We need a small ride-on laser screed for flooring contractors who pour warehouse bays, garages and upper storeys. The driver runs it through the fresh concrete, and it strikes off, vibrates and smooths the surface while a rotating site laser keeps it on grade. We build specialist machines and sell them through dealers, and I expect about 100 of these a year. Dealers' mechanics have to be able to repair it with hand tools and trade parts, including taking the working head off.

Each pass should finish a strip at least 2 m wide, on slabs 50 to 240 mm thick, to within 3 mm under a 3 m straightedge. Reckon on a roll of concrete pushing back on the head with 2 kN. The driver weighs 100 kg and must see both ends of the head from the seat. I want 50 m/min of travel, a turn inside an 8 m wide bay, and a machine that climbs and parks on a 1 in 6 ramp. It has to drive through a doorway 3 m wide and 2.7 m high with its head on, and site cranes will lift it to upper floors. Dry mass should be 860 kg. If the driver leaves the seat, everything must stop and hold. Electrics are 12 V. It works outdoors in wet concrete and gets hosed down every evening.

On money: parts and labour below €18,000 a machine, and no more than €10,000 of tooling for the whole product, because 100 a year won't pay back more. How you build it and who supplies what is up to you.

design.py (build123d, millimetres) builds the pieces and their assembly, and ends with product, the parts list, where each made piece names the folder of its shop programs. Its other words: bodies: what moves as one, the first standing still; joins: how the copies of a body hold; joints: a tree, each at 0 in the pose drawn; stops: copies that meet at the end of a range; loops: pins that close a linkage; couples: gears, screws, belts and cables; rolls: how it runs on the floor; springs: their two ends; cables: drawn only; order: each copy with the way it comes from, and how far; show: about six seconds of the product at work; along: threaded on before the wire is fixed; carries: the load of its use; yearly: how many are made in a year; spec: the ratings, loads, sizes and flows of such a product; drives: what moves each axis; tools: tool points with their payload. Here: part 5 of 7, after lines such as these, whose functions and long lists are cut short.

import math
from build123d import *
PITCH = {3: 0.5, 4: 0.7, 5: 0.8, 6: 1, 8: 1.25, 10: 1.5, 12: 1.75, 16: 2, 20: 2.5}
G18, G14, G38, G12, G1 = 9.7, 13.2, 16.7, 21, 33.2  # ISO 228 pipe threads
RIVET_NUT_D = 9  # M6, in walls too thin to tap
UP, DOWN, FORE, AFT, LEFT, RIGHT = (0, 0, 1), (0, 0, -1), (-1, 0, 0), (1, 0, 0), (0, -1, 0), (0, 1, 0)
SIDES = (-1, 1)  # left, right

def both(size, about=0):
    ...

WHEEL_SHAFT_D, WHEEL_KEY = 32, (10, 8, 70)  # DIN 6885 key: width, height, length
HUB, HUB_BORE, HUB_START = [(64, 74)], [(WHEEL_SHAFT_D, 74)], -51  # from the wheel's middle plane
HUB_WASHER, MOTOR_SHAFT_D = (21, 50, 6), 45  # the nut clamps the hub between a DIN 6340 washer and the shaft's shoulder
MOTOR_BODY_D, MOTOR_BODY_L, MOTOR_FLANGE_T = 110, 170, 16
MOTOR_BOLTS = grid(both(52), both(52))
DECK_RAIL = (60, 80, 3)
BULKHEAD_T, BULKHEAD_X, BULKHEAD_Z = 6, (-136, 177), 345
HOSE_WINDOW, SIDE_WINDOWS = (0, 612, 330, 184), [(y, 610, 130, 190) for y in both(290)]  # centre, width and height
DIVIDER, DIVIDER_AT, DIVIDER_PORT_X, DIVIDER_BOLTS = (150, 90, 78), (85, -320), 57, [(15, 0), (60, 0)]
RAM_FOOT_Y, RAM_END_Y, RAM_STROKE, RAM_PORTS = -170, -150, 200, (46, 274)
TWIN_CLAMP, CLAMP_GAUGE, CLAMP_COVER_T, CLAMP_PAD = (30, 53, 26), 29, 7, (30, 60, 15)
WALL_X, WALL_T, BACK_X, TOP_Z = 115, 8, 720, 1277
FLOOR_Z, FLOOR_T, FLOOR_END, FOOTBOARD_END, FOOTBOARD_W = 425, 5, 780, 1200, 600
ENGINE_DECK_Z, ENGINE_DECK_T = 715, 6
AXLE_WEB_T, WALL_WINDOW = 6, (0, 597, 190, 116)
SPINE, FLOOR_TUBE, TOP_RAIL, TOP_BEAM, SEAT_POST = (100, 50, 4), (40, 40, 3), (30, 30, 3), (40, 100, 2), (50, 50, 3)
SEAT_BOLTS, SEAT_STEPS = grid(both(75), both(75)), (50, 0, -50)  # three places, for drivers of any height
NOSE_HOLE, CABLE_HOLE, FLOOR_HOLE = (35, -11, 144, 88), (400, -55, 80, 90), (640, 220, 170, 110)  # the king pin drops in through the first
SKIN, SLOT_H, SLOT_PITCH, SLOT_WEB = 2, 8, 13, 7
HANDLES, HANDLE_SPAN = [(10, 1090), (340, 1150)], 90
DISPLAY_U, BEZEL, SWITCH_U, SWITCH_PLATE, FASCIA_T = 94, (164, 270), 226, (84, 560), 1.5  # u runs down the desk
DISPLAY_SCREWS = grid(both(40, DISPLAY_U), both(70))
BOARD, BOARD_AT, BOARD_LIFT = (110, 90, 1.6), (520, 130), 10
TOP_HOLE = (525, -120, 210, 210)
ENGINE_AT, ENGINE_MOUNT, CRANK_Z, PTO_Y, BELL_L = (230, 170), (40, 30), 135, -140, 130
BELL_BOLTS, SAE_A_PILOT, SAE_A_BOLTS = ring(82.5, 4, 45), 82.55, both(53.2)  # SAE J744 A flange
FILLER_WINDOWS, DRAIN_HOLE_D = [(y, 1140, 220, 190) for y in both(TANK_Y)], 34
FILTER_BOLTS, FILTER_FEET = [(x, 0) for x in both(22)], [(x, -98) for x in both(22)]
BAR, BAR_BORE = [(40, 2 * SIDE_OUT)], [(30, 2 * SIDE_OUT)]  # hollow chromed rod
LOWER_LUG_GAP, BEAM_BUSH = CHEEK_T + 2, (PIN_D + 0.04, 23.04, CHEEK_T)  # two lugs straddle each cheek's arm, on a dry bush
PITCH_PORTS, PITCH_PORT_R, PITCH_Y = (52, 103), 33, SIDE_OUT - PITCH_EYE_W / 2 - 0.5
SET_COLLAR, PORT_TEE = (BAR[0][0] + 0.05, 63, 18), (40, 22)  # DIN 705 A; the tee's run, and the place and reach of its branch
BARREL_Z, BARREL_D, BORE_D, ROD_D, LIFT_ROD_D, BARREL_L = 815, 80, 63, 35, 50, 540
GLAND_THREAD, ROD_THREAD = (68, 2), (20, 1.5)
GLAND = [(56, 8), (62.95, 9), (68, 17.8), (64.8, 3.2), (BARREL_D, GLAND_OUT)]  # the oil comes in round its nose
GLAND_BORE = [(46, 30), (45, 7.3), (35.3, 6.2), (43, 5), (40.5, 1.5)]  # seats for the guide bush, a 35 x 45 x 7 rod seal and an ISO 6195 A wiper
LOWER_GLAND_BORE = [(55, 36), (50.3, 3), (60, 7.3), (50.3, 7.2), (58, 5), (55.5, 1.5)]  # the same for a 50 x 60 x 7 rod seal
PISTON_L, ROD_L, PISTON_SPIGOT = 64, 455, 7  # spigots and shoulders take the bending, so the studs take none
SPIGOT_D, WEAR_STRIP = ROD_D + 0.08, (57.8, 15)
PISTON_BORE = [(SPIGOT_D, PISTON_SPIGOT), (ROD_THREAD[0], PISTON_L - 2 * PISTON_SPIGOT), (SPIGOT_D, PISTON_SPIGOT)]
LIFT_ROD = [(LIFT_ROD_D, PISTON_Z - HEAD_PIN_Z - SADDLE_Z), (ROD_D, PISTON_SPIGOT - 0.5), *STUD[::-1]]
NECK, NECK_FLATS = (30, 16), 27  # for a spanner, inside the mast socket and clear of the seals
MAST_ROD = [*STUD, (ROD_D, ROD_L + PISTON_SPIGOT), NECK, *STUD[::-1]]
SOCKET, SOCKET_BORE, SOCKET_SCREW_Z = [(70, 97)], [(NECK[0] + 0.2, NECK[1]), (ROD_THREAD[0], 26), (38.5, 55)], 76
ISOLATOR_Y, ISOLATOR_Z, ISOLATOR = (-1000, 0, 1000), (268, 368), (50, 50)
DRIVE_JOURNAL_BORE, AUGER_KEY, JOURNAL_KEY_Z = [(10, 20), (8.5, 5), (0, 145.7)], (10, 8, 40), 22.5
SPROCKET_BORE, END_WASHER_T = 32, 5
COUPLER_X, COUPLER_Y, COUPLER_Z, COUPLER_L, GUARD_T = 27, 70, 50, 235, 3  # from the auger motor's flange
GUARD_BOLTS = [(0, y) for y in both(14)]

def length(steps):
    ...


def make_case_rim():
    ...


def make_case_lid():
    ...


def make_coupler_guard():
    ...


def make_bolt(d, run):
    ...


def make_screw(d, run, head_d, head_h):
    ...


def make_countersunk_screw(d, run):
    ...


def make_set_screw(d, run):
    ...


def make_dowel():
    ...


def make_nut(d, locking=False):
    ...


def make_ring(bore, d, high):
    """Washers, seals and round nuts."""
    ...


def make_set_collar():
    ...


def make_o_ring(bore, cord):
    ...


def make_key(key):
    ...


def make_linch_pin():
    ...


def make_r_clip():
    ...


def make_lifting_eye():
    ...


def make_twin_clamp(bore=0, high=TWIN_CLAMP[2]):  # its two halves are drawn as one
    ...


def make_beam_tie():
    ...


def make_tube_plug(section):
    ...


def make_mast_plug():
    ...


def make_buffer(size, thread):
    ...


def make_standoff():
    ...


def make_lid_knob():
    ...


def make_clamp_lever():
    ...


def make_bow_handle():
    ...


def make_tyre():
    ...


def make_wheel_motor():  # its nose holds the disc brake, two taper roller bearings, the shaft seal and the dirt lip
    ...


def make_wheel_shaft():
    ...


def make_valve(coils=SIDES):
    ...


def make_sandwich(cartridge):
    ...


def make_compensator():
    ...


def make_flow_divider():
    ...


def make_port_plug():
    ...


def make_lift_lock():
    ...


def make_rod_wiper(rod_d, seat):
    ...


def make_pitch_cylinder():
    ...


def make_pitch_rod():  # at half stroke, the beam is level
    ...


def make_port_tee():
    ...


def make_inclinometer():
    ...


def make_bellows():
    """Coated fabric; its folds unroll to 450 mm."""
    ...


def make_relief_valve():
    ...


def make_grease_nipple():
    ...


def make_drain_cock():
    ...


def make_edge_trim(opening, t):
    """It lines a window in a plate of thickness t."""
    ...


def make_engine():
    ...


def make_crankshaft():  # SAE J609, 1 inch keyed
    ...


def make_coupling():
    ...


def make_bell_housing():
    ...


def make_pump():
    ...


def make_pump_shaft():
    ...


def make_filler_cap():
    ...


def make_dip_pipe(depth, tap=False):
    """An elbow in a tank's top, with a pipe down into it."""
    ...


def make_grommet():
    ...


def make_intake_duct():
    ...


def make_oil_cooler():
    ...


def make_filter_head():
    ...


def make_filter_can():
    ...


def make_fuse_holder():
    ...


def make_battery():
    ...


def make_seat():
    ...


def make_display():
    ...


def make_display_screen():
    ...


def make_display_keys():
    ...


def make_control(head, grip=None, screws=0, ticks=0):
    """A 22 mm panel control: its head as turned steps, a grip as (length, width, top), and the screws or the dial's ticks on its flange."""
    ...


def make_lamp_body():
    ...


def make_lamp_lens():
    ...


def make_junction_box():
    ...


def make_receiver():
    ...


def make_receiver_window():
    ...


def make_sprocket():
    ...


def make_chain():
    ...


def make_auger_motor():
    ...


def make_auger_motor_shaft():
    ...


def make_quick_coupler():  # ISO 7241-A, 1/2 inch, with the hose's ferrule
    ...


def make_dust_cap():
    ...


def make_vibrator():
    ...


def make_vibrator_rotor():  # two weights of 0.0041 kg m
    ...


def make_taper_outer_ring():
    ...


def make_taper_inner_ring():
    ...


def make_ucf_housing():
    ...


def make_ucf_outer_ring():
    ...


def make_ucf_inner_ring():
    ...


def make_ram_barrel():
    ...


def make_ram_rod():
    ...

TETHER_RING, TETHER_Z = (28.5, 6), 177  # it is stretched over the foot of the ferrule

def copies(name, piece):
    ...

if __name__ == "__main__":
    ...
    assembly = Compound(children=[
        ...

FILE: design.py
        *copies("Case rim", make_case_rim()),  # Case rim
        *copies("Case lid", make_case_lid()),  # Case lid
        *copies("Coupler guard", make_coupler_guard()),  # Coupler guard
        *copies("Tyre", make_tyre()),  # Tyre
        *copies("Wheel motor", make_wheel_motor()),  # Wheel motor
        *copies("Wheel motor shaft", make_wheel_shaft()),  # Wheel motor shaft
        *copies("Wheel key", make_key(WHEEL_KEY)),  # Wheel key
        *copies("Linch pin", make_linch_pin()),  # Linch pin
        *copies("Lock pin clip", make_r_clip()),  # Lock pin clip
        *copies("Lifting eye", make_lifting_eye()),  # Lifting eye
        *copies("Twin clamp 10", make_twin_clamp(10)),  # Twin clamp 10
        *copies("Twin clamp 12", make_twin_clamp(12)),  # Twin clamp 12
        *copies("Twin clamp 16", make_twin_clamp(16)),  # Twin clamp 16
        *copies("Twin clamp 18", make_twin_clamp(18)),  # Twin clamp 18
        *copies("Clamp cover", make_twin_clamp(high=CLAMP_COVER_T)),  # Clamp cover
        *copies("Beam tie", make_beam_tie()),  # Beam tie
        *copies("Rail plug", make_tube_plug(DECK_RAIL)),  # Rail plug
        *copies("Top beam plug", make_tube_plug(TOP_BEAM)),  # Top beam plug
        *copies("Mast plug", make_mast_plug()),  # Mast plug
        *copies("Valve", make_valve()),  # Valve
        *copies("Fine valve", make_valve()),  # Fine valve
        *copies("Pitch valve", make_valve()),  # Pitch valve
        *copies("Brake valve", make_valve(SIDES[:1])),  # Brake valve
        *copies("Compensator", make_compensator()),  # Compensator
        *copies("Counterbalance valve", make_sandwich((26, 52))),  # Counterbalance valve
        *copies("Steering lock", make_sandwich((22, 10))),  # Steering lock
        *copies("Pitch lock", make_sandwich((22, 10))),  # Pitch lock
        *copies("Flow divider", make_flow_divider()),  # Flow divider
        *copies("Relief valve", make_relief_valve()),  # Relief valve
        *copies("Grease nipple", make_grease_nipple()),  # Grease nipple
        *copies("Drain cock", make_drain_cock()),  # Drain cock
        *copies("Deck nut", make_ring(6, RIVET_NUT_D, 14)),  # Deck nut
        *copies("Lid nut", make_ring(6, RIVET_NUT_D, 14)),  # Lid nut
        *copies("Beam rivet nut", make_ring(6, RIVET_NUT_D, 14)),  # Beam rivet nut
        *copies("Console nut", make_ring(6, RIVET_NUT_D, 14)),  # Console nut
        *copies("Window trim", make_edge_trim(HOSE_WINDOW, BULKHEAD_T)),  # Window trim
        *copies("Side window trim", make_edge_trim(SIDE_WINDOWS[0], BULKHEAD_T)),  # Side window trim
        *copies("Wall trim", make_edge_trim(WALL_WINDOW, WALL_T)),  # Wall trim
        *copies("Nose trim", make_edge_trim(NOSE_HOLE, ENGINE_DECK_T)),  # Nose trim
        *copies("Battery lead trim", make_edge_trim(CABLE_HOLE, ENGINE_DECK_T)),  # Battery lead trim
        *copies("Floor trim", make_edge_trim(FLOOR_HOLE, FLOOR_T)),  # Floor trim
        *copies("Top trim", make_edge_trim(TOP_HOLE, SKIN)),  # Top trim
        *copies("Filler trim", make_edge_trim(FILLER_WINDOWS[0], SKIN)),  # Filler trim
        *copies("Fuse holder", make_fuse_holder()),  # Fuse holder
        *copies("Port plug", make_port_plug()),  # Port plug
        *copies("Pivot bearing cup", make_taper_outer_ring()),  # Pivot bearing cup
        *copies("Pivot bearing cone", make_taper_inner_ring()),  # Pivot bearing cone
        *copies("Pivot seal", make_ring(51.8, 80, 8)),  # Pivot seal
        *copies("King pin nut", make_ring(40, 58, 9)),  # King pin nut
        *copies("Steering cylinder", make_ram_barrel()),  # Steering cylinder
        *copies("Steering cylinder rod", make_ram_rod()),  # Steering cylinder rod
        *copies("Seat", make_seat()),  # Seat
        *copies("Lid knob", make_lid_knob()),  # Lid knob
        *copies("Handle", make_bow_handle()),  # Handle
        *copies("Display", make_display()),  # Display
        *copies("Display screen", make_display_screen()),  # Display screen
        *copies("Display keys", make_display_keys()),  # Display keys
        *copies("Stop button", make_control([(30, 10), (18, 10), (40, 14)])),  # Stop button
        *copies("Steering joystick", make_control([(40, 8), (26, 10), (9, 18), (24, 20)])),  # Steering joystick
        *copies("Travel joystick", make_control([(40, 8), (26, 10), (9, 18), (24, 20)])),  # Travel joystick
        *copies("Isolator", make_control([(40, 5), (22, 14)], (56, 9, 40), screws=3)),  # Isolator
        *copies("Speed knob", make_control([(46, 2), (28, 18)], (30, 5, 26), ticks=11)),  # Speed knob
        *copies("Key switch", make_control([(30, 8), (20, 6)], (22, 4, 38))),  # Key switch
        *copies("Throttle control", make_control([(30, 6), (14, 8), (38, 14)])),  # Throttle control

        *copies("Choke control", make_control([(30, 6), (8, 12), (26, 8)])),  # Choke control
        *copies("Panel nut", make_ring(22, 30, 5)),  # Panel nut
        *copies("Standoff", make_standoff()),  # Standoff
        *copies("Engine", make_engine()),  # Engine
        *copies("Engine crankshaft", make_crankshaft()),  # Engine crankshaft
        *copies("Engine mount", make_buffer(ENGINE_MOUNT, 8)),  # Engine mount
        *copies("Coupling", make_coupling()),  # Coupling
        *copies("Bell housing", make_bell_housing()),  # Bell housing
        *copies("Pump", make_pump()),  # Pump
        *copies("Pump shaft", make_pump_shaft()),  # Pump shaft
        *copies("Filler cap", make_filler_cap()),  # Filler cap
        *copies("Drain plug", make_port_plug()),  # Drain plug
        *copies("Stand pipe", make_dip_pipe(250)),  # Stand pipe
        *copies("Fuel tap", make_dip_pipe(335, tap=True)),  # Fuel tap
        *copies("Fuel line grommet", make_grommet()),  # Fuel line grommet
        *copies("Intake duct", make_intake_duct()),  # Intake duct
        *copies("Oil cooler", make_oil_cooler()),  # Oil cooler
        *copies("Filter head", make_filter_head()),  # Filter head
        *copies("Filter cartridge", make_filter_can()),  # Filter cartridge
        *copies("Battery", make_battery()),  # Battery
        *copies("Work lamp", make_lamp_body()),  # Work lamp
        *copies("Work lamp lens", make_lamp_lens()),  # Work lamp lens
        *copies("Junction box", make_junction_box()),  # Junction box
        *copies("Lift lock", make_lift_lock()),  # Lift lock
        *copies("Pitch cylinder", make_pitch_cylinder()),  # Pitch cylinder
        *copies("Pitch cylinder rod", make_pitch_rod()),  # Pitch cylinder rod
        *copies("Port tee", make_port_tee()),  # Port tee
        *copies("Set collar", make_set_collar()),  # Set collar
        *copies("Beam bush", make_ring(*BEAM_BUSH)),  # Beam bush
        *copies("Inclinometer", make_inclinometer()),  # Inclinometer
        *copies("Rod seal", make_ring(33.8, 45, 7)),  # Rod seal
        *copies("Rod wiper", make_rod_wiper(ROD_D, GLAND_BORE[-2])),  # Rod wiper
        *copies("Lower rod seal", make_ring(48.8, 60, 7)),  # Lower rod seal
        *copies("Lower rod wiper", make_rod_wiper(LIFT_ROD_D, LOWER_GLAND_BORE[-2])),  # Lower rod wiper
        *copies("Piston seal", make_ring(53, 64.2, 7)),  # Piston seal
        *copies("Wear strip", make_ring(WEAR_STRIP[0], WEAR_STRIP[0] + 2 * 2.5, WEAR_STRIP[1])),  # Wear strip
        *copies("Bellows", make_bellows()),  # Bellows
        *copies("Laser receiver", make_receiver()),  # Laser receiver
        *copies("Laser receiver window", make_receiver_window()),  # Laser receiver window
        *copies("Mast clamp lever", make_clamp_lever()),  # Mast clamp lever
        *copies("Float isolator", make_buffer(ISOLATOR, 10)),  # Float isolator
        *copies("Vibrator", make_vibrator()),  # Vibrator
        *copies("Vibrator rotor", make_vibrator_rotor()),  # Vibrator rotor
        *copies("Auger bearing", make_ucf_housing()),  # Auger bearing
        *copies("Auger bearing outer ring", make_ucf_outer_ring()),  # Auger bearing outer ring
        *copies("Auger bearing inner ring", make_ucf_inner_ring()),  # Auger bearing inner ring
        *copies("Auger motor", make_auger_motor()),  # Auger motor
        *copies("Auger motor shaft", make_auger_motor_shaft()),  # Auger motor shaft
        *copies("Sprocket", make_sprocket()),  # Sprocket
        *copies("Sprocket washer", make_ring(10.5, 42, END_WASHER_T)),  # Sprocket washer
        *copies("Sprocket key", make_key(AUGER_KEY)),  # Sprocket key
        *copies("Roller chain", make_chain()),  # Roller chain
        *copies("Quick coupler", make_quick_coupler()),  # Quick coupler
        *copies("Dust cap", make_dust_cap()),  # Dust cap
        *copies("Tether ring", make_o_ring(*TETHER_RING)),  # Tether ring
        *copies("Wheel motor bolt, thread lock", make_bolt(12, 20)),  # Wheel motor bolt, thread lock
        *copies("Wheel bolt, thread lock", make_bolt(8, 20)),  # Wheel bolt, thread lock
        *copies("Lock ring screw, thread lock", make_bolt(6, 12)),  # Lock ring screw, thread lock
        *copies("Valve block bolt, thread lock", make_bolt(8, 16)),  # Valve block bolt, thread lock
        *copies("Divider bolt, thread lock", make_bolt(8, 16)),  # Divider bolt, thread lock
        *copies("Thrust bolt, thread lock", make_bolt(20, 40)),  # Thrust bolt, thread lock
        *copies("Seat bolt, thread lock", make_bolt(8, 20)),  # Seat bolt, thread lock
        *copies("Mount bolt, thread lock", make_bolt(8, 16)),  # Mount bolt, thread lock
        *copies("Engine bolt", make_bolt(8, 25)),  # Engine bolt
        *copies("Bell bolt", make_bolt(8, 25)),  # Bell bolt
        *copies("Pump bolt", make_bolt(10, 25)),  # Pump bolt
        *copies("Tank bolt, thread lock", make_bolt(6, 12)),  # Tank bolt, thread lock
        *copies("Cooler bolt", make_bolt(6, 12)),  # Cooler bolt
        *copies("Filter bolt, thread lock", make_bolt(6, 16)),  # Filter bolt, thread lock
        *copies("Fuse holder bolt, thread lock", make_bolt(6, 12)),  # Fuse holder bolt, thread lock
        *copies("Guard bolt, thread lock", make_bolt(6, 12)),  # Guard bolt, thread lock
        *copies("Strap screw", make_bolt(6, 20)),  # Strap screw
        *copies("Cheek bolt", make_bolt(12, 35)),  # Cheek bolt
        *copies("Bar bolt, thread lock", make_bolt(16, 30)),  # Bar bolt, thread lock
        *copies("Hose block screw, thread lock", make_bolt(6, 12)),  # Hose block screw, thread lock
        *copies("Beam screw, nylon patch", make_bolt(6, 12)),  # Beam screw, nylon patch
        *copies("Clamp bolt", make_bolt(10, 25)),  # Clamp bolt
        *copies("Foot bolt", make_bolt(10, 20)),  # Foot bolt
        *copies("Foot cheek bolt, thread lock", make_bolt(8, 20)),  # Foot cheek bolt, thread lock
        *copies("Wing bolt, thread lock", make_bolt(10, 16)),  # Wing bolt, thread lock
        *copies("Plough bolt", make_bolt(10, 25)),  # Plough bolt
        *copies("Lower isolator bolt", make_bolt(10, 20)),  # Lower isolator bolt
        *copies("Upper isolator bolt, thread lock", make_bolt(10, 14)),  # Upper isolator bolt, thread lock
        *copies("Float bolt, thread lock", make_bolt(10, 16)),  # Float bolt, thread lock
        *copies("Gusset bolt, thread lock", make_bolt(6, 20)),  # Gusset bolt, thread lock
        *copies("Sole screw, thread lock", make_countersunk_screw(6, 20)),  # Sole screw, thread lock
        *copies("Vibrator bolt, thread lock", make_bolt(8, 25)),  # Vibrator bolt, thread lock
        *copies("Bearing bolt", make_bolt(12, 30)),  # Bearing bolt
        *copies("Hanger bolt", make_bolt(10, 35)),  # Hanger bolt
        *copies("Jack screw", make_bolt(10, 70)),  # Jack screw
        *copies("Tension screw", make_bolt(10, 40)),  # Tension screw
        *copies("Case bolt", make_bolt(10, 25)),  # Case bolt
        *copies("Auger motor screw, nylon patch", make_screw(12, 40, 18, 12)),  # Auger motor screw, nylon patch
        *copies("Console screw, thread lock", make_bolt(6, 12)),  # Console screw, thread lock
        *copies("Sprocket bolt, thread lock", make_bolt(10, 20)),  # Sprocket bolt, thread lock
        *copies("Deck screw, thread lock", make_screw(6, 12, 10.5, 3.3)),  # Deck screw, thread lock
        *copies("Panel screw, thread lock", make_screw(6, 12, 10.5, 3.3)),  # Panel screw, thread lock
        *copies("Grille screw, thread lock", make_screw(6, 12, 10.5, 3.3)),  # Grille screw, thread lock
        *copies("Handle screw, thread lock", make_screw(6, 12, 10.5, 3.3)),  # Handle screw, thread lock
        *copies("Back screw, thread lock", make_screw(6, 12, 10.5, 3.3)),  # Back screw, thread lock
        *copies("Case screw, thread lock", make_screw(6, 12, 10.5, 3.3)),  # Case screw, thread lock
        *copies("Cap screw, thread lock", make_screw(6, 12, 10.5, 3.3)),  # Cap screw, thread lock
        *copies("Nose screw", make_screw(4.2, 13, 8, 3.1)),  # Nose screw
        *copies("Lap screw", make_screw(4.2, 13, 8, 3.1)),  # Lap screw
        *copies("Bezel screw", make_screw(4.2, 13, 8, 3.1)),  # Bezel screw
        *copies("Valve screw", make_screw(5, 55, 8.5, 5)),  # Valve screw
        *copies("Stack screw", make_screw(5, 95, 8.5, 5)),  # Stack screw
        *copies("Long stack screw", make_screw(5, 140, 8.5, 5)),  # Long stack screw
        *copies("Lock screw", make_screw(6, 40, 10, 6)),  # Lock screw
        *copies("Yoke clamp screw, thread lock", make_screw(8, 150, 13, 8)),  # Yoke clamp screw, thread lock
        *copies("Tongue clamp screw, thread lock", make_screw(8, 70, 13, 8)),  # Tongue clamp screw, thread lock
        *copies("Wall clamp screw, thread lock", make_screw(8, 95, 13, 8)),  # Wall clamp screw, thread lock
        *copies("Display screw", make_screw(4, 8, 8, 3.1)),  # Display screw
        *copies("Board screw", make_screw(3, 6, 5.6, 2.4)),  # Board screw
        *copies("Link set screw", make_set_screw(8, 20)),  # Link set screw
        *copies("Collar set screw, thread lock", make_set_screw(10, 16)),  # Collar set screw, thread lock
        *copies("Socket set screw, thread lock", make_set_screw(8, 20)),  # Socket set screw, thread lock
        *copies("Cheek dowel", make_dowel()),  # Cheek dowel
        *copies("Hub nut, thread lock", make_nut(20)),  # Hub nut, thread lock
        *copies("Steering pin nut", make_nut(16, True)),  # Steering pin nut
        *copies("Head pin nut", make_nut(16, True)),  # Head pin nut
        *copies("Beam nut", make_nut(16, True)),  # Beam nut
        *copies("Cheek nut", make_nut(12, True)),  # Cheek nut
        *copies("Plough nut", make_nut(10, True)),  # Plough nut
        *copies("Strap nut", make_nut(6, True)),  # Strap nut
        *copies("Standoff nut", make_nut(3, True)),  # Standoff nut
        *copies("Jack nut", make_nut(10)),  # Jack nut
        *copies("Tension nut", make_nut(10)),  # Tension nut
        *copies("Lamp nut", make_nut(8, True)),  # Lamp nut
        *copies("Hub washer", make_ring(*HUB_WASHER)),  # Hub washer
        *copies("Steering pin washer", make_ring(17, 30, 3)),  # Steering pin washer
        *copies("Head pin washer", make_ring(17, 30, 3)),  # Head pin washer
        *copies("Beam pin washer", make_ring(17, 30, 3)),  # Beam pin washer
        *copies("Gland O-ring", make_o_ring(64, 2.5)),  # Gland O-ring
    ])


# ---- The pieces
STEEL, STRONG, SHEET, C45, STAINLESS = "mild steel S235", "structural steel S355", "steel DC01", "steel C45", "stainless steel 304"
ALLOY, ALLOY_SHEET = "aluminium 6061-T6", "aluminium 5052-H32"
WHITE, BLACK, GREY, ZINC = "#e9ebf2 paint", "#1d1d1f paint", "#57534f paint", "zinc steel"
WHEEL_MOTOR = "orbital hydraulic wheel motor 315 cc, 780 N m at 180 bar, shaft 32, with spring-applied disc brake 800 N m, release screw and port tees"
PETROL_ENGINE = "petrol engine, V-twin 688 cc, 16.5 kW at 3600 rpm, electric start, governor and choke levers for cables, alternator 12 V 50 A, guarded silencer, shaft 25.4"
PISTON_PUMP = "load-sensing axial piston pump 10 cc, 36 l/min, margin 20 bar, cut-off at 180 bar, SAE A, with suction elbow"
CONTROLLER = "laser grade controller with display and keypad, CAN, fourteen outputs, 12 V 9 A"
PITCH_CYLINDER = "hydraulic cylinder 32/20 x 25, bushed eyes for 40 mm bars, 357 between them at half stroke, 315 bar"


def made(folder, material, finish, threads=()):
    return {"folder": folder, "material": material, "finish": finish, **({"threads": threads} if threads else {})}


def unit(name, material, finish, grams, threads=()):
    return {"bought": name, "material": material, "finish": finish, "grams": grams, **({"threads": threads} if threads else {})}


def thread(d, start, along, run, pitch=0, male=False):
    return {"male": male, "d": d, "pitch": pitch or PITCH[d], "from": list(start), "to": list(Vector(start) + Vector(along) * run)}


def turned_thread(size, z, run, male):
    return thread(size[0], (0, 0, z), UP, run, size[1], male)


PIECES = {
    "Wheel disc": made("wheel_disc", STRONG, BLACK),
    "Rim band": made("rim_band", STEEL, BLACK),
    "Rim bead": made("rim_bead", STEEL, BLACK),
    "Lock ring": made("lock_ring", STEEL, BLACK),
    "Hub": made("hub", STRONG, BLACK),
    "Hub plate": made("hub_plate", STEEL, BLACK),
    "Front side plate": made("front_side_plate", STRONG, BLACK),
    "Bulkhead": made("bulkhead", STEEL, BLACK),
    "Front axle web": made("front_axle_web", STRONG, BLACK),
    "Deck rail": made("deck_rail", STEEL, BLACK),
    "Deck": made("deck", STEEL, WHITE),
    "Valve tray": made("valve_tray", STEEL, BLACK),
    "Valve block": made("valve_block", ALLOY, "aluminium"),
    "Swing tube": made("swing_tube", STRONG, BLACK),
    "Swing bush": made("swing_bush", "phosphor bronze", "bronze"),
    "Swing stop": made("swing_stop", STRONG, BLACK),
    "Steering stop": made("steering_stop", STRONG, BLACK),
    "Swing shaft": made("swing_shaft", STRONG, BLACK),
    "Thrust plate": made("thrust_plate", STEEL, ZINC),
    "Yoke face": made("yoke_face", STRONG, BLACK),
    "Yoke boss": made("yoke_boss", STRONG, BLACK),
    "Yoke plate": made("yoke_plate", STRONG, BLACK),
    "Yoke web": made("yoke_web", STEEL, BLACK),
    "Pivot housing": made("pivot_housing", STRONG, BLACK),
    "Pivot spacer": made("pivot_spacer", C45, ZINC),
    "Pivot sleeve": made("pivot_sleeve", C45, ZINC),
    "King pin": made("king_pin", "alloy steel 42CrMo4", ZINC),
    "Steering lug": made("steering_lug", STRONG, BLACK),
    "Steering pin": made("steering_pin", "alloy steel 42CrMo4", ZINC),
    "Lock pin": made("lock_pin", "alloy steel 42CrMo4", ZINC),
    "Clamp pad": made("clamp_pad", STEEL, BLACK),
    "Rear side plate": made("rear_side_plate", STRONG, BLACK),
    "Front wall": made("front_wall", STRONG, BLACK),
    "Wall grille": made("wall_grille", SHEET, BLACK),
    "Tongue": made("tongue", STRONG, BLACK),
    "Upper tongue": made("upper_tongue", STRONG, BLACK),
    "Floor": made("floor", STEEL, BLACK),
    "Spine": made("spine", STEEL, BLACK),
    "Floor tube": made("floor_tube", STEEL, BLACK),
    "Heel bar": made("heel_bar", STEEL, BLACK),
    "Axle web": made("axle_web", STEEL, BLACK),
    "Seat post": made("seat_post", STEEL, BLACK),
    "Foot rest arm": made("foot_rest_arm", STEEL, BLACK),
    "Foot rest": made("foot_rest", STEEL, BLACK),
    "Seat plate": made("seat_plate", STEEL, BLACK),
    "Engine deck": made("engine_deck", STEEL, BLACK),
    "Top rail": made("top_rail", STEEL, BLACK),
    "Top plate": made("top_plate", STEEL, BLACK),
    "Top beam": made("top_beam", STEEL, BLACK),
    "Hand rail": made("hand_rail", STEEL, BLACK),
    "Hood nose": made("hood_nose", SHEET, WHITE),
    "Hood lid": made("hood_lid", SHEET, WHITE),
    "Side panel": made("side_panel", SHEET, WHITE),
    "Intake panel": made("intake_panel", SHEET, WHITE),
    "Quarter panel": made("quarter_panel", SHEET, WHITE),
    "Back panel": made("back_panel", SHEET, WHITE),
    "Console": made("console", SHEET, WHITE),
    "Console side": made("console_side", SHEET, WHITE),
    "Console bracket": made("console_bracket", STEEL, BLACK),
    "Console plinth": made("console_plinth", STEEL, BLACK),
    "Display bezel": made("display_bezel", STAINLESS, "stainless steel"),
    "Switch plate": made("switch_plate", SHEET, BLACK),
    "Relay board": made("relay_board", "FR4", "green plastic"),
    "Tank wrapper": made("tank_wrapper", SHEET, BLACK),
    "Tank side": made("tank_side", SHEET, BLACK),
    "Tank base": made("tank_base", SHEET, BLACK),
    "Fuel tank base": made("fuel_tank_base", SHEET, BLACK),
    "Baffle": made("baffle", SHEET, "steel"),
    "Tank end": made("tank_end", SHEET, BLACK),
    "Tank boss": made("tank_boss", STEEL, BLACK),
    "Small tank boss": made("small_tank_boss", STEEL, BLACK),
    "Filler neck": made("filler_neck", STEEL, BLACK),
    "Firewall": made("firewall", SHEET, BLACK),
    "Filter bracket": made("filter_bracket", STEEL, BLACK),
    "Battery mat": made("battery_mat", "rubber NBR", "black rubber"),
    "Battery stop": made("battery_stop", STEEL, BLACK),
    "Battery strap": made("battery_strap", STEEL, ZINC),
    "Carrier cheek": made("carrier_cheek", STRONG, BLACK),
    "Cross bar": made("cross_bar", STRONG, "chrome"),
    "Bar plug": made("bar_plug", STRONG, "chrome"),
    "Link tube": made("link_tube", STEEL, BLACK),
    "Link bush": made("link_bush", STEEL, BLACK),
    "Link plate": made("link_plate", STEEL, BLACK),
    "Hose block": made("hose_block", ALLOY, "aluminium"),
    "Cross beam": made("cross_beam", STRONG, BLACK),
    "Upper lug": made("upper_lug", STRONG, BLACK),
    "Lower lug": made("lower_lug", STRONG, BLACK),
    "Beam pin": made("beam_pin", "alloy steel 42CrMo4", ZINC),
    "Lamp bracket": made("lamp_bracket", STAINLESS, "stainless steel"),
    "Guide block": made("guide_block", STRONG, BLACK),
    "Clamp plate": made("clamp_plate", STRONG, BLACK),
    "Trunnion": made("trunnion", STRONG, BLACK),
    "Barrel": made("barrel", STRONG, BLACK, [turned_thread(GLAND_THREAD, z, 15, False) for z in (5, BARREL_L - 20)]),
    "Port boss": made("port_boss", STEEL, BLACK),
    "Barrel collar": made("barrel_collar", STRONG, BLACK),
    "Lock pad": made("lock_pad", STEEL, BLACK),
    "Gland": made("gland", STRONG, BLACK, [turned_thread(GLAND_THREAD, length(GLAND[:2]), GLAND[2][1], True)]),
    "Guide bush": made("guide_bush", "phosphor bronze", "bronze"),
    "Lower gland": made("lower_gland", STRONG, BLACK, [turned_thread(GLAND_THREAD, length(GLAND[:2]), GLAND[2][1], True)]),
    "Lower guide bush": made("lower_guide_bush", "phosphor bronze", "bronze"),
    "Piston": made("piston", "ductile iron", "steel", [turned_thread(ROD_THREAD, PISTON_SPIGOT, PISTON_BORE[1][1], False)]),
    "Lift rod": made("lift_rod", "alloy steel 42CrMo4", BLACK, [turned_thread(ROD_THREAD, length(LIFT_ROD) - 21, 21, True)]),
    "Mast rod": made("mast_rod", C45, "chrome", [turned_thread(ROD_THREAD, z, 21, True) for z in (0, length(MAST_ROD) - 21)]),
    "Rod sleeve": made("rod_sleeve", STRONG, BLACK),
    "Mast socket": made("mast_socket", ALLOY, BLACK, [turned_thread(ROD_THREAD, NECK[1], SOCKET_BORE[1][1], False)]),
    "Mast": made("mast", STEEL, BLACK),
    "Head pin": made("head_pin", "alloy steel 42CrMo4", ZINC),
    "Foot pad": made("foot_pad", STEEL, WHITE),
    "Foot plate": made("foot_plate", STEEL, BLACK),
    "Foot lug": made("foot_lug", STRONG, BLACK),
    "Slotted lug": made("slotted_lug", STRONG, BLACK),
    "Foot cheek": made("foot_cheek", STEEL, BLACK),
    "Cheek rib": made("cheek_rib", STEEL, BLACK),
    "Auger housing": made("auger_housing", STEEL, WHITE),
    "Housing rib": made("housing_rib", STEEL, WHITE),
    "Housing knee": made("housing_knee", STEEL, WHITE),
    "Housing end": made("housing_end", STEEL, WHITE),
    "Wing": made("wing", STEEL, WHITE),
    "Plough blade": made("plough_blade", "wear steel 450 HB", "steel"),
    "Float": made("float", ALLOY_SHEET, WHITE),
    "Float gusset": made("float_gusset", ALLOY_SHEET, WHITE),
    "Vibrator pad": made("vibrator_pad", ALLOY_SHEET, WHITE),
    "Auger tube": made("auger_tube", STEEL, GREY),
    "Auger flight": made("auger_flight", STEEL, GREY),
    "Drive journal": made("drive_journal", STRONG, GREY),
    "Idle journal": made("idle_journal", STRONG, GREY),
    "Bearing hanger": made("bearing_hanger", STEEL, BLACK),
    "Bearing cap": made("bearing_cap", STEEL, BLACK),
    "Hanger head": made("hanger_head", STEEL, BLACK),
    "Jack plate": made("jack_plate", STEEL, WHITE),
    "Tension pad": made("tension_pad", STEEL, WHITE),
    "Case back": made("case_back", STEEL, BLACK),
    "Slide plate": made("slide_plate", STRONG, ZINC),
    "Case wall": made("case_wall", STEEL, BLACK),
    "Case rim": made("case_rim", STEEL, BLACK),
    "Case lid": made("case_lid", STEEL, BLACK),
    "Coupler guard": made("coupler_guard", STAINLESS, "stainless steel"),
    "Tyre": unit("solid knobbed press-on tyre 80/100-21 with a steel wire base", "rubber NR", "black rubber", 9000),
    "Wheel motor": unit(WHEEL_MOTOR, "cast iron", "black paint", 15600, [thread(12, (*p, 0), UP, MOTOR_FLANGE_T) for p in MOTOR_BOLTS]),
    "Wheel motor shaft": unit(WHEEL_MOTOR, "steel", "steel", 1500, [thread(20, (0, 0, HUB_START + 72), UP, 42, male=True)]),
    "Wheel key": unit("parallel key DIN 6885 A 10 x 8 x 70", "steel C45", "steel", 42),
    "Linch pin": unit("linch pin DIN 11023, 6 mm, with spring ring clip", "steel", "zinc steel", 22),
    "Lock pin clip": {**unit("R-clip 4 mm, for 16 to 20 mm pin, DIN11024, zinc-plated", "spring steel", "zinc steel", 18), "flexible": True},
    "Lifting eye": unit("swivelling eye bolt M16 x 30, 1500 kg in any direction", "alloy steel 42CrMo4", "black paint", 330, [thread(16, (0, 0, 0), DOWN, 30, male=True)]),
    "Twin clamp 10": unit("twin hose clamp DIN 3015-3, 2 x 10", "PP", "black plastic", 32),
    "Twin clamp 12": unit("twin hose clamp DIN 3015-3, 2 x 12", "PP", "black plastic", 30),
    "Twin clamp 16": unit("twin hose clamp DIN 3015-3, 2 x 16", "PP", "black plastic", 25),
    "Twin clamp 18": unit("twin hose clamp DIN 3015-3, 2 x 18", "PP", "black plastic", 22),
    "Clamp cover": unit("cover plate for twin clamp DIN 3015-3", "steel", "zinc steel", 40),
    "Beam tie": unit("nylon cable tie 9 wide, drawn round a 100 x 50 tube", "PA6", "black plastic", 7),
    "Rail plug": unit("ribbed tube plug 80 x 60", "LDPE", "black plastic", 18),
    "Top beam plug": unit("ribbed tube plug 100 x 40", "LDPE", "black plastic", 16),
    "Mast plug": unit("ribbed tube plug 38 round", "LDPE", "black plastic", 8),
    "Valve": unit("proportional 4/3 valve ISO 4401-03, A and B to T at rest, 12 V 1.8 A, 40 l/min", "cast iron", "grey paint", 1900),
    "Fine valve": unit("proportional 4/3 valve ISO 4401-03, A and B to T at rest, 12 V 1.8 A, 8 l/min", "cast iron", "grey paint", 1900),
    "Pitch valve": unit("proportional 4/3 valve ISO 4401-03, A and B to T at rest, 12 V 1.8 A, 1 l/min", "cast iron", "grey paint", 1900),
    "Brake valve": unit("solenoid 3/2 valve ISO 4401-03, A to T at rest, 12 V 0.7 A", "cast iron", "grey paint", 1400),
    "Compensator": unit("sandwich pressure compensator ISO 4401-03, 8 bar, with shuttle valves and load-sensing tee", "aluminium", "aluminium", 550),
    "Counterbalance valve": unit("sandwich double counterbalance valve ISO 4401-03, 40 l/min, relieving at 230 bar", "aluminium", "aluminium", 800),
    "Steering lock": unit("sandwich double pilot-operated check valve ISO 4401-03, 250 bar", "aluminium", "aluminium", 500),
    "Pitch lock": unit("sandwich double pilot-operated check valve ISO 4401-03, 315 bar", "steel", "zinc steel", 1100),
    "Long stack screw": unit("valve stacking bolt M5 x 140, socket head, 12.9", "steel", "blackened steel", 23, [thread(5, (0, 0, 0), DOWN, 140, male=True)]),
    "Flow divider": unit("gear flow divider and combiner 50:50, 40 l/min, with phase relief valves and balancing orifice", "aluminium", "aluminium", 2600, [thread(8, (*p, 0), UP, 16) for p in DIVIDER_BOLTS]),
    "Relief valve": unit("cartridge relief valve M20 x 1.5, 40 l/min, set to 200 bar", "steel", "zinc steel", 170, [thread(20, (0, 0, 0), DOWN, 12, 1.5, True)]),
    "Grease nipple": unit("grease nipple DIN 71412 A, M8 x 1", "steel", "zinc steel", 4, [thread(8, (0, 0, 0), DOWN, 6, 1, True)]),
    "Drain cock": unit("oil drain cock M12 with hose tail", "brass", "black paint", 120, [thread(12, (0, 0, 0), DOWN, 10, male=True)]),
    "Deck nut": unit("blind rivet nut M6, thin-sheet head", "steel", "zinc steel", 4, [thread(6, (0, 0, 0), UP, 14)]),
    "Lid nut": unit("blind rivet nut M6, thin-sheet head", "steel", "zinc steel", 4, [thread(6, (0, 0, 0), UP, 14)]),
    "Beam rivet nut": unit("blind rivet nut M6, thin-sheet head", "steel", "zinc steel", 4, [thread(6, (0, 0, 0), UP, 14)]),
    "Console nut": unit("blind rivet nut M6, thin-sheet head", "steel", "zinc steel", 4, [thread(6, (0, 0, 0), UP, 14)]),
    "Window trim": unit("edge trim, grommet strip for 6 mm plate, 990 long", "rubber EPDM", "black rubber", 49),
    "Side window trim": unit("edge trim, grommet strip for 6 mm plate, 605 long", "rubber EPDM", "black rubber", 30),
    "Wall trim": unit("edge trim, grommet strip for 8 mm plate, 580 long", "rubber EPDM", "black rubber", 29),
    "Nose trim": unit("edge trim, grommet strip for 6 mm plate, 430 long", "rubber EPDM", "black rubber", 21),
    "Battery lead trim": unit("edge trim, grommet strip for 6 mm plate, 305 long", "rubber EPDM", "black rubber", 15),
    "Floor trim": unit("edge trim, grommet strip for 5 mm plate, 525 long", "rubber EPDM", "black rubber", 26),
    "Top trim": unit("edge trim, grommet strip for 2 mm plate, 805 long", "rubber EPDM", "black rubber", 40),
    "Filler trim": unit("edge trim, grommet strip for 2 mm plate, 785 long", "rubber EPDM", "black rubber", 39),
    "Fuse holder": unit("two-way MIDI fuse holder with cover, fuses 30 A and 20 A", "PA6-GF30", "black plastic", 110),
    "Port plug": unit("screw plug G3/8 with seal", "steel", "zinc steel", 22, [thread(G38, (0, 0, 0), DOWN, 10, 1.337, True)]),
    "Pivot bearing cup": unit("taper roller bearing 30208, 40 x 80 x 19.75", "bearing steel 100Cr6", "ground steel", 139),
    "Pivot bearing cone": unit("taper roller bearing 30208, 40 x 80 x 19.75", "bearing steel 100Cr6", "ground steel", 281),
    "Pivot seal": unit("shaft seal 52 x 80 x 8", "rubber NBR", "black rubber", 30),
    "King pin nut": unit("self-locking bearing nut KM8, M40 x 1.5", "steel", "steel", 85, [thread(40, (0, 0, 0), UP, 9, 1.5)]),
    "Steering cylinder": unit("hydraulic cylinder 40/25 x 200, eye ends for 20 mm pins, 180 bar", "steel", "black paint", 2583, [thread(G14, (x, 0, 35), DOWN, 12, 1.337) for x in RAM_PORTS]),
    "Steering cylinder rod": unit("hydraulic cylinder 40/25 x 200, eye ends for 20 mm pins, 180 bar", "steel, hard chromed", "chrome", 1660),
    "Seat": unit("low-back pan seat, vinyl on a steel shell, with presence switch 12 V", "PP", "black plastic", 5500, [thread(8, (*p, 0), UP, 18) for p in SEAT_BOLTS]),
    "Lid knob": unit("star knob 30 with stud M6 x 12", "PA6-GF30", "black plastic", 14, [thread(6, (0, 0, 0), DOWN, 12, male=True)]),
    "Handle": unit("bow handle 90, M6", "PA6-GF30", "black plastic", 40, [thread(6, (0, y, 0), UP, 14) for y in both(HANDLE_SPAN / 2)]),
    "Display": unit(CONTROLLER, "aluminium", "dark grey paint", 900, [thread(4, (u - DISPLAY_U, y, 0), UP, 9) for u, y in DISPLAY_SCREWS]),
    "Display screen": unit(CONTROLLER, "glass", "#77806f plastic", 36),
    "Display keys": unit(CONTROLLER, "silicone", "#e8c51c plastic", 4),
    "Stop button": unit("emergency stop button 22 mm, twist release, 2 NC, 10 A", "PA6", "red plastic", 60, [thread(22, (0, 0, 0), DOWN, 16, 1.5, True)]),
    "Steering joystick": unit("Hall joystick 22 mm, one axis, spring-centred, CAN", "PA6", "black plastic", 80, [thread(22, (0, 0, 0), DOWN, 16, 1.5, True)]),
    "Travel joystick": unit("Hall joystick 22 mm, one axis, spring-centred, CAN", "PA6", "black plastic", 80, [thread(22, (0, 0, 0), DOWN, 16, 1.5, True)]),
    "Isolator": unit("battery isolator switch 12 V 200 A, 22 mm", "PA6", "red plastic", 130, [thread(22, (0, 0, 0), DOWN, 16, 1.5, True)]),
    "Speed knob": unit("potentiometer 10 k with knob and dial, 22 mm", "PA6", "black plastic", 45, [thread(22, (0, 0, 0), DOWN, 16, 1.5, True)]),
    "Key switch": unit("ignition key switch, off-run-start, 12 V 30 A, 22 mm", "zinc", "chrome", 70, [thread(22, (0, 0, 0), DOWN, 16, 1.5, True)]),
    "Throttle control": unit("vernier throttle control 22 mm with friction lock and push-pull cable, 50 stroke", "PA6", "black plastic", 320, [thread(22, (0, 0, 0), DOWN, 16, 1.5, True)]),
    "Choke control": unit("choke control 22 mm, twist lock, with push-pull cable, 50 stroke", "PA6", "black plastic", 220, [thread(22, (0, 0, 0), DOWN, 16, 1.5, True)]),
    "Panel nut": unit("panel nut M22 x 1.5", "brass", "nickel", 10, [thread(22, (0, 0, 0), UP, 5, 1.5)]),
    "Standoff": unit("hexagon standoff M3 x 10, male and female", "brass", "nickel", 2, [thread(3, (0, 0, 0), DOWN, 6, male=True), thread(3, (0, 0, BOARD_LIFT), DOWN, 7)]),
    "Engine": unit(PETROL_ENGINE, "aluminium A380", "dark grey paint", 46000, [thread(8, (x, PTO_Y, CRANK_Z + z), RIGHT, 18) for x, z in BELL_BOLTS]),
    "Engine crankshaft": unit(PETROL_ENGINE, "steel", "steel", 860),
    "Engine mount": unit("rubber buffer C 40 x 30, M8", "rubber NR", "black rubber", 75, [thread(8, (0, 0, 0), UP, 12), thread(8, (0, 0, ENGINE_MOUNT[1]), DOWN, 12)]),
    "Coupling": unit("jaw coupling 65, bores 25.4 and 19.05, keyed, 160 N m", "aluminium", "aluminium", 900),
    "Bell housing": unit("bell housing, SAE J609 to SAE A", "aluminium", "aluminium", 1700, [thread(10, (0, y, BELL_L), DOWN, 16) for y in SAE_A_BOLTS]),
    "Pump": unit(PISTON_PUMP, "cast iron", "black paint", 8500),
    "Pump shaft": unit(PISTON_PUMP, "steel", "steel", 280),
    "Filler cap": unit("vented filler cap M48 x 2 with dipstick", "PA6", "black plastic", 40, [thread(48, (0, 0, 0), UP, 16, 2)]),
    "Drain plug": unit("screw plug G3/8 with seal", "steel", "zinc steel", 22, [thread(G38, (0, 0, 0), DOWN, 10, 1.337, True)]),
    "Stand pipe": unit("swivel elbow G3/8 with stand pipe 10 x 250", "steel", "zinc steel", 150, [thread(G38, (0, 0, 0), DOWN, 12, 1.337, True)]),
    "Fuel tap": unit("fuel tap G3/8, swivelling, with pick-up pipe and strainer", "brass", "brass", 170, [thread(G38, (0, 0, 0), DOWN, 12, 1.337, True)]),
    "Fuel line grommet": unit("grommet 6 x 14 for 1.5 mm sheet", "rubber NBR", "black rubber", 2),
    "Intake duct": unit("air duct sleeve 210 x 53 with lip and worm clip", "rubber EPDM", "black rubber", 190),
    "Oil cooler": unit("oil cooler 5 kW with thermostat and fan 12 V 5 A", "aluminium", "black paint", 7000),
    "Filter head": unit("spin-on filter head G3/4 with bypass and non-return valve", "aluminium", "aluminium", 450, [*[thread(6, (*p, 0), DOWN, 12) for p in FILTER_BOLTS], thread(25.4, (0, 0, -60), DOWN, 16, 2.117, True)]),
    "Filter cartridge": unit("spin-on oil filter 20 um, 1-12 UNF", "steel", "#1c4a8f paint", 650, [thread(25.4, (0, 0, -60), DOWN, 20, 2.117)]),
    "Battery": unit("lead-acid starter battery 12 V 45 Ah, L1", "PP", "black plastic", 12000),
    "Work lamp": unit("work lamp 12 V 35 W, stud M8", "PA6-GF30", "black plastic", 330, [thread(8, (0, 0, 0), DOWN, 16, male=True)]),
    "Work lamp lens": unit("work lamp 12 V 35 W, stud M8", "glass", "#d9dde0 plastic", 120),
    "Junction box": unit("junction box IP67 with terminals, glands and vibrator relay 12 V 40 A", "PC", "light grey plastic", 320),
    "Lift lock": unit("double pilot-operated check valve G1/4, 350 bar, pilot ratio 4.5", "steel", "black paint", 800),
    "Pitch cylinder": unit(PITCH_CYLINDER, "steel", "black paint", 1320, [thread(G14, (x, 0, PITCH_PORT_R), DOWN, 12, 1.337) for x in PITCH_PORTS]),
    "Pitch cylinder rod": unit(PITCH_CYLINDER, "steel, hard chromed", "chrome", 1150),
    "Port tee": unit("adjustable run tee G1/4 with its seal, 315 bar", "steel", "zinc steel", 70, [thread(G14, (0, 0, 0), DOWN, 10, 1.337, True)]),
    "Set collar": unit("set collar DIN 705 A 40, 63 x 18", "steel", "blackened steel", 255, [thread(10, (SET_COLLAR[1] / 2, 0, SET_COLLAR[2] / 2), FORE, (SET_COLLAR[1] - BAR[0][0]) / 2)]),
    "Beam bush": unit("wrapped composite bush 20 x 23 x 10, ISO 3547", "steel", "steel", 8),
    "Inclinometer": unit("inclinometer, gyro-compensated, 0.05 degrees, CAN, 12 V, IP67", "aluminium", "black paint", 150),
    "Rod seal": unit("rod seal 35 x 45 x 7", "TPU", "blue plastic", 5),
    "Rod wiper": unit("rod wiper 35 x 43 x 5", "TPU", "black rubber", 3),
    "Lower rod seal": unit("rod seal 50 x 60 x 7", "TPU", "blue plastic", 7),
    "Lower rod wiper": unit("rod wiper 50 x 58 x 5", "TPU", "black rubber", 4),
    "Piston seal": unit("double-acting piston seal 63 x 53 x 7", "TPU", "blue plastic", 8),
    "Wear strip": unit("piston guide strip 15 x 2.5, fabric in resin, cut for a 63 bore", "bakelite", "grey plastic", 9),
    "Bellows": unit("rod bellows 50/80, 30 to 440 long, with two clips", "rubber CR", "black rubber", 160),
    "Laser receiver": unit("laser receiver 360 degrees, CAN, 12 V, with mast clamp", "aluminium", "aluminium", 1900),
    "Laser receiver window": unit("laser receiver 360 degrees, CAN, 12 V, with mast clamp", "PC", "#8c1020 plastic", 500),
    "Mast clamp lever": unit("clamping lever M8 x 20", "zinc", "black paint", 70, [thread(8, (0, 0, 0), DOWN, 20, male=True)]),
    "Float isolator": unit("rubber buffer C 50 x 50, M10", "rubber NR", "black rubber", 170, [thread(10, (0, 0, 0), UP, 12), thread(10, (0, 0, ISOLATOR[1]), DOWN, 12)]),
    "Vibrator": unit("vibration motor 12 V 180 W, 4500 rpm, 2000 N", "aluminium", "#e2491f paint", 3600),
    "Vibrator rotor": unit("vibration motor 12 V 180 W, 4500 rpm, 2000 N", "steel", "steel", 2300),
    "Auger bearing": unit("flanged bearing unit UCF207, shaft 35, bolts 92 apart", "cast iron", "black paint", 1020),
    "Auger bearing outer ring": unit("flanged bearing unit UCF207, shaft 35, bolts 92 apart", "bearing steel 100Cr6", "steel", 264),
    "Auger bearing inner ring": unit("flanged bearing unit UCF207, shaft 35, bolts 92 apart", "bearing steel 100Cr6", "steel", 216),
    "Auger motor": unit("orbital hydraulic motor 125 cc, 300 N m at 175 bar, SAE A, shaft 32", "cast iron", "#1f5fb0 paint", 6800, [*[thread(G12, (x, COUPLER_Y, COUPLER_Z), DOWN, 16, 1.814) for x in both(COUPLER_X)], *[thread(6, (x, COUPLER_Y + y, COUPLER_Z), DOWN, 11) for x, y in GUARD_BOLTS]]),
    "Auger motor shaft": unit("orbital hydraulic motor 125 cc, 300 N m at 175 bar, SAE A, shaft 32", "steel", "steel", 850, [thread(10, (0, 0, 0), UP, 20)]),
    "Sprocket": unit("duplex sprocket 10B-2, 19 teeth, bore 32, keyway 10", "steel C45", "steel", 1650),
    "Sprocket washer": unit("shaft end washer 42 x 5, M10", "steel C45", "blackened steel", 50),
    "Sprocket key": unit("parallel key DIN 6885 A 10 x 8 x 40", "steel C45", "steel", 24),
    "Roller chain": unit("roller chain 10B-2, duplex, 48 pitches with a connecting link", "steel", "steel", 1410),
    "Quick coupler": unit("quick coupler ISO 7241-A 1/2, both halves, G1/2 with its seal", "steel", "zinc steel", 620, [thread(G12, (0, 0, 0), DOWN, 15, 1.814, True)]),
    "Dust cap": unit("dust cap for a 1/2 coupler, on its tether", "TPE", "#b3141f plastic", 15),
    "Tether ring": unit("stretch ring of a dust cap's tether", "rubber NBR", "#b3141f plastic", 4),
    "Wheel motor bolt, thread lock": {"bought": "ISO4017 M12x20"},
    "Wheel bolt, thread lock": {"bought": "ISO4017 M8x20"},
    "Lock ring screw, thread lock": {"bought": "ISO4017 M6x12"},
    "Valve block bolt, thread lock": {"bought": "ISO4017 M8x16"},
    "Divider bolt, thread lock": {"bought": "ISO4017 M8x16"},
    "Thrust bolt, thread lock": {"bought": "ISO4017 M20x40"},
    "Seat bolt, thread lock": {"bought": "ISO4017 M8x20"},
    "Mount bolt, thread lock": {"bought": "ISO4017 M8x16"},
    "Engine bolt": {"bought": "ISO4017 M8x25"},
    "Bell bolt": {"bought": "ISO4017 M8x25"},
    "Pump bolt": {"bought": "ISO4017 M10x25"},
    "Tank bolt, thread lock": {"bought": "ISO4017 M6x12"},
    "Cooler bolt": {"bought": "ISO4017 M6x12"},
    "Filter bolt, thread lock": {"bought": "ISO4017 M6x16"},
    "Fuse holder bolt, thread lock": {"bought": "ISO4017 M6x12"},
    "Guard bolt, thread lock": {"bought": "ISO4017 M6x12"},
    "Strap screw": {"bought": "ISO4017 M6x20"},
    "Cheek bolt": {"bought": "ISO4017 M12x35"},
    "Bar bolt, thread lock": {"bought": "ISO4017 M16x30"},
    "Hose block screw, thread lock": {"bought": "ISO4017 M6x12"},
    "Beam screw, nylon patch": {"bought": "ISO4017 M6x12"},
    "Clamp bolt": {"bought": "ISO4017 M10x25"},
    "Foot bolt": {"bought": "ISO4017 M10x20"},
    "Foot cheek bolt, thread lock": {"bought": "ISO4017 M8x20"},
    "Wing bolt, thread lock": {"bought": "ISO4017 M10x16"},
    "Plough bolt": {"bought": "ISO4017 M10x25"},
    "Lower isolator bolt": {"bought": "ISO4017 M10x20"},
    "Upper isolator bolt, thread lock": {"bought": "ISO4017 M10x14"},
    "Float bolt, thread lock": {"bought": "ISO4017 M10x16"},
    "Gusset bolt, thread lock": {"bought": "ISO4017 M6x20", "finish": ZINC},
    "Sole screw, thread lock": {"bought": "ISO10642 M6x20", "finish": ZINC},
    "Vibrator bolt, thread lock": {"bought": "ISO4017 M8x25"},
    "Bearing bolt": {"bought": "ISO4017 M12x30"},
    "Hanger bolt": {"bought": "ISO4017 M10x35"},
    "Jack screw": {"bought": "ISO4017 M10x70"},
    "Tension screw": {"bought": "ISO4017 M10x40"},
    "Case bolt": {"bought": "ISO4017 M10x25"},
    "Auger motor screw, nylon patch": {"bought": "ISO4762 M12x40"},
    "Console screw, thread lock": {"bought": "ISO4017 M6x12"},
    "Sprocket bolt, thread lock": {"bought": "ISO4017 M10x20"},
    "Deck screw, thread lock": {"bought": "ISO7380 M6x12", "finish": ZINC},
    "Panel screw, thread lock": {"bought": "ISO7380 M6x12", "finish": ZINC},
    "Grille screw, thread lock": {"bought": "ISO7380 M6x12", "finish": ZINC},
    "Handle screw, thread lock": {"bought": "ISO7380 M6x12"},
    "Back screw, thread lock": {"bought": "ISO7380 M6x12", "finish": ZINC},
    "Case screw, thread lock": {"bought": "ISO7380 M6x12", "finish": ZINC},
    "Cap screw, thread lock": {"bought": "ISO7380 M6x12", "finish": ZINC},
    "Nose screw": {"bought": "TAPPING 4.2x13"},
    "Lap screw": {"bought": "TAPPING 4.2x13"},
    "Bezel screw": {"bought": "TAPPING 4.2x13"},
    "Valve screw": {"bought": "ISO4762 M5x55"},
    "Stack screw": {"bought": "ISO4762 M5x95"},
    "Lock screw": {"bought": "ISO4762 M6x40"},
    "Yoke clamp screw, thread lock": {"bought": "ISO4762 M8x150"},
    "Tongue clamp screw, thread lock": {"bought": "ISO4762 M8x70"},
    "Wall clamp screw, thread lock": {"bought": "ISO4762 M8x95"},
    "Display screw": {"bought": "ISO7045 M4x8"},
    "Board screw": {"bought": "ISO7045 M3x6"},
    "Link set screw": {"bought": "ISO4026 M8x20"},
    "Collar set screw, thread lock": {"bought": "ISO4026 M10x16"},
    "Socket set screw, thread lock": {"bought": "ISO4026 M8x20"},
    "Cheek dowel": {"bought": "ISO2338 12x18"},
    "Hub nut, thread lock": {"bought": "ISO4032 M20"},
    "Steering pin nut": {"bought": "ISO7040 M16"},
    "Head pin nut": {"bought": "ISO7040 M16"},
    "Beam nut": {"bought": "ISO7040 M16"},
    "Cheek nut": {"bought": "ISO7040 M12"},
    "Plough nut": {"bought": "ISO7040 M10"},
    "Strap nut": {"bought": "ISO7040 M6"},
    "Standoff nut": {"bought": "ISO10511 M3"},
    "Jack nut": {"bought": "ISO4032 M10"},
    "Tension nut": {"bought": "ISO4032 M10"},
    "Lamp nut": {"bought": "ISO7040 M8"},
    "Hub washer": unit("heavy washer DIN 6340, 21 x 50 x 6, hardened and tempered", "steel C45", "zinc steel", 76),
    "Steering pin washer": {"bought": "ISO7089 M16"},
    "Head pin washer": {"bought": "ISO7089 M16"},
    "Beam pin washer": {"bought": "ISO7089 M16"},
    "Gland O-ring": {"bought": "ORING 64x2.5"},
}
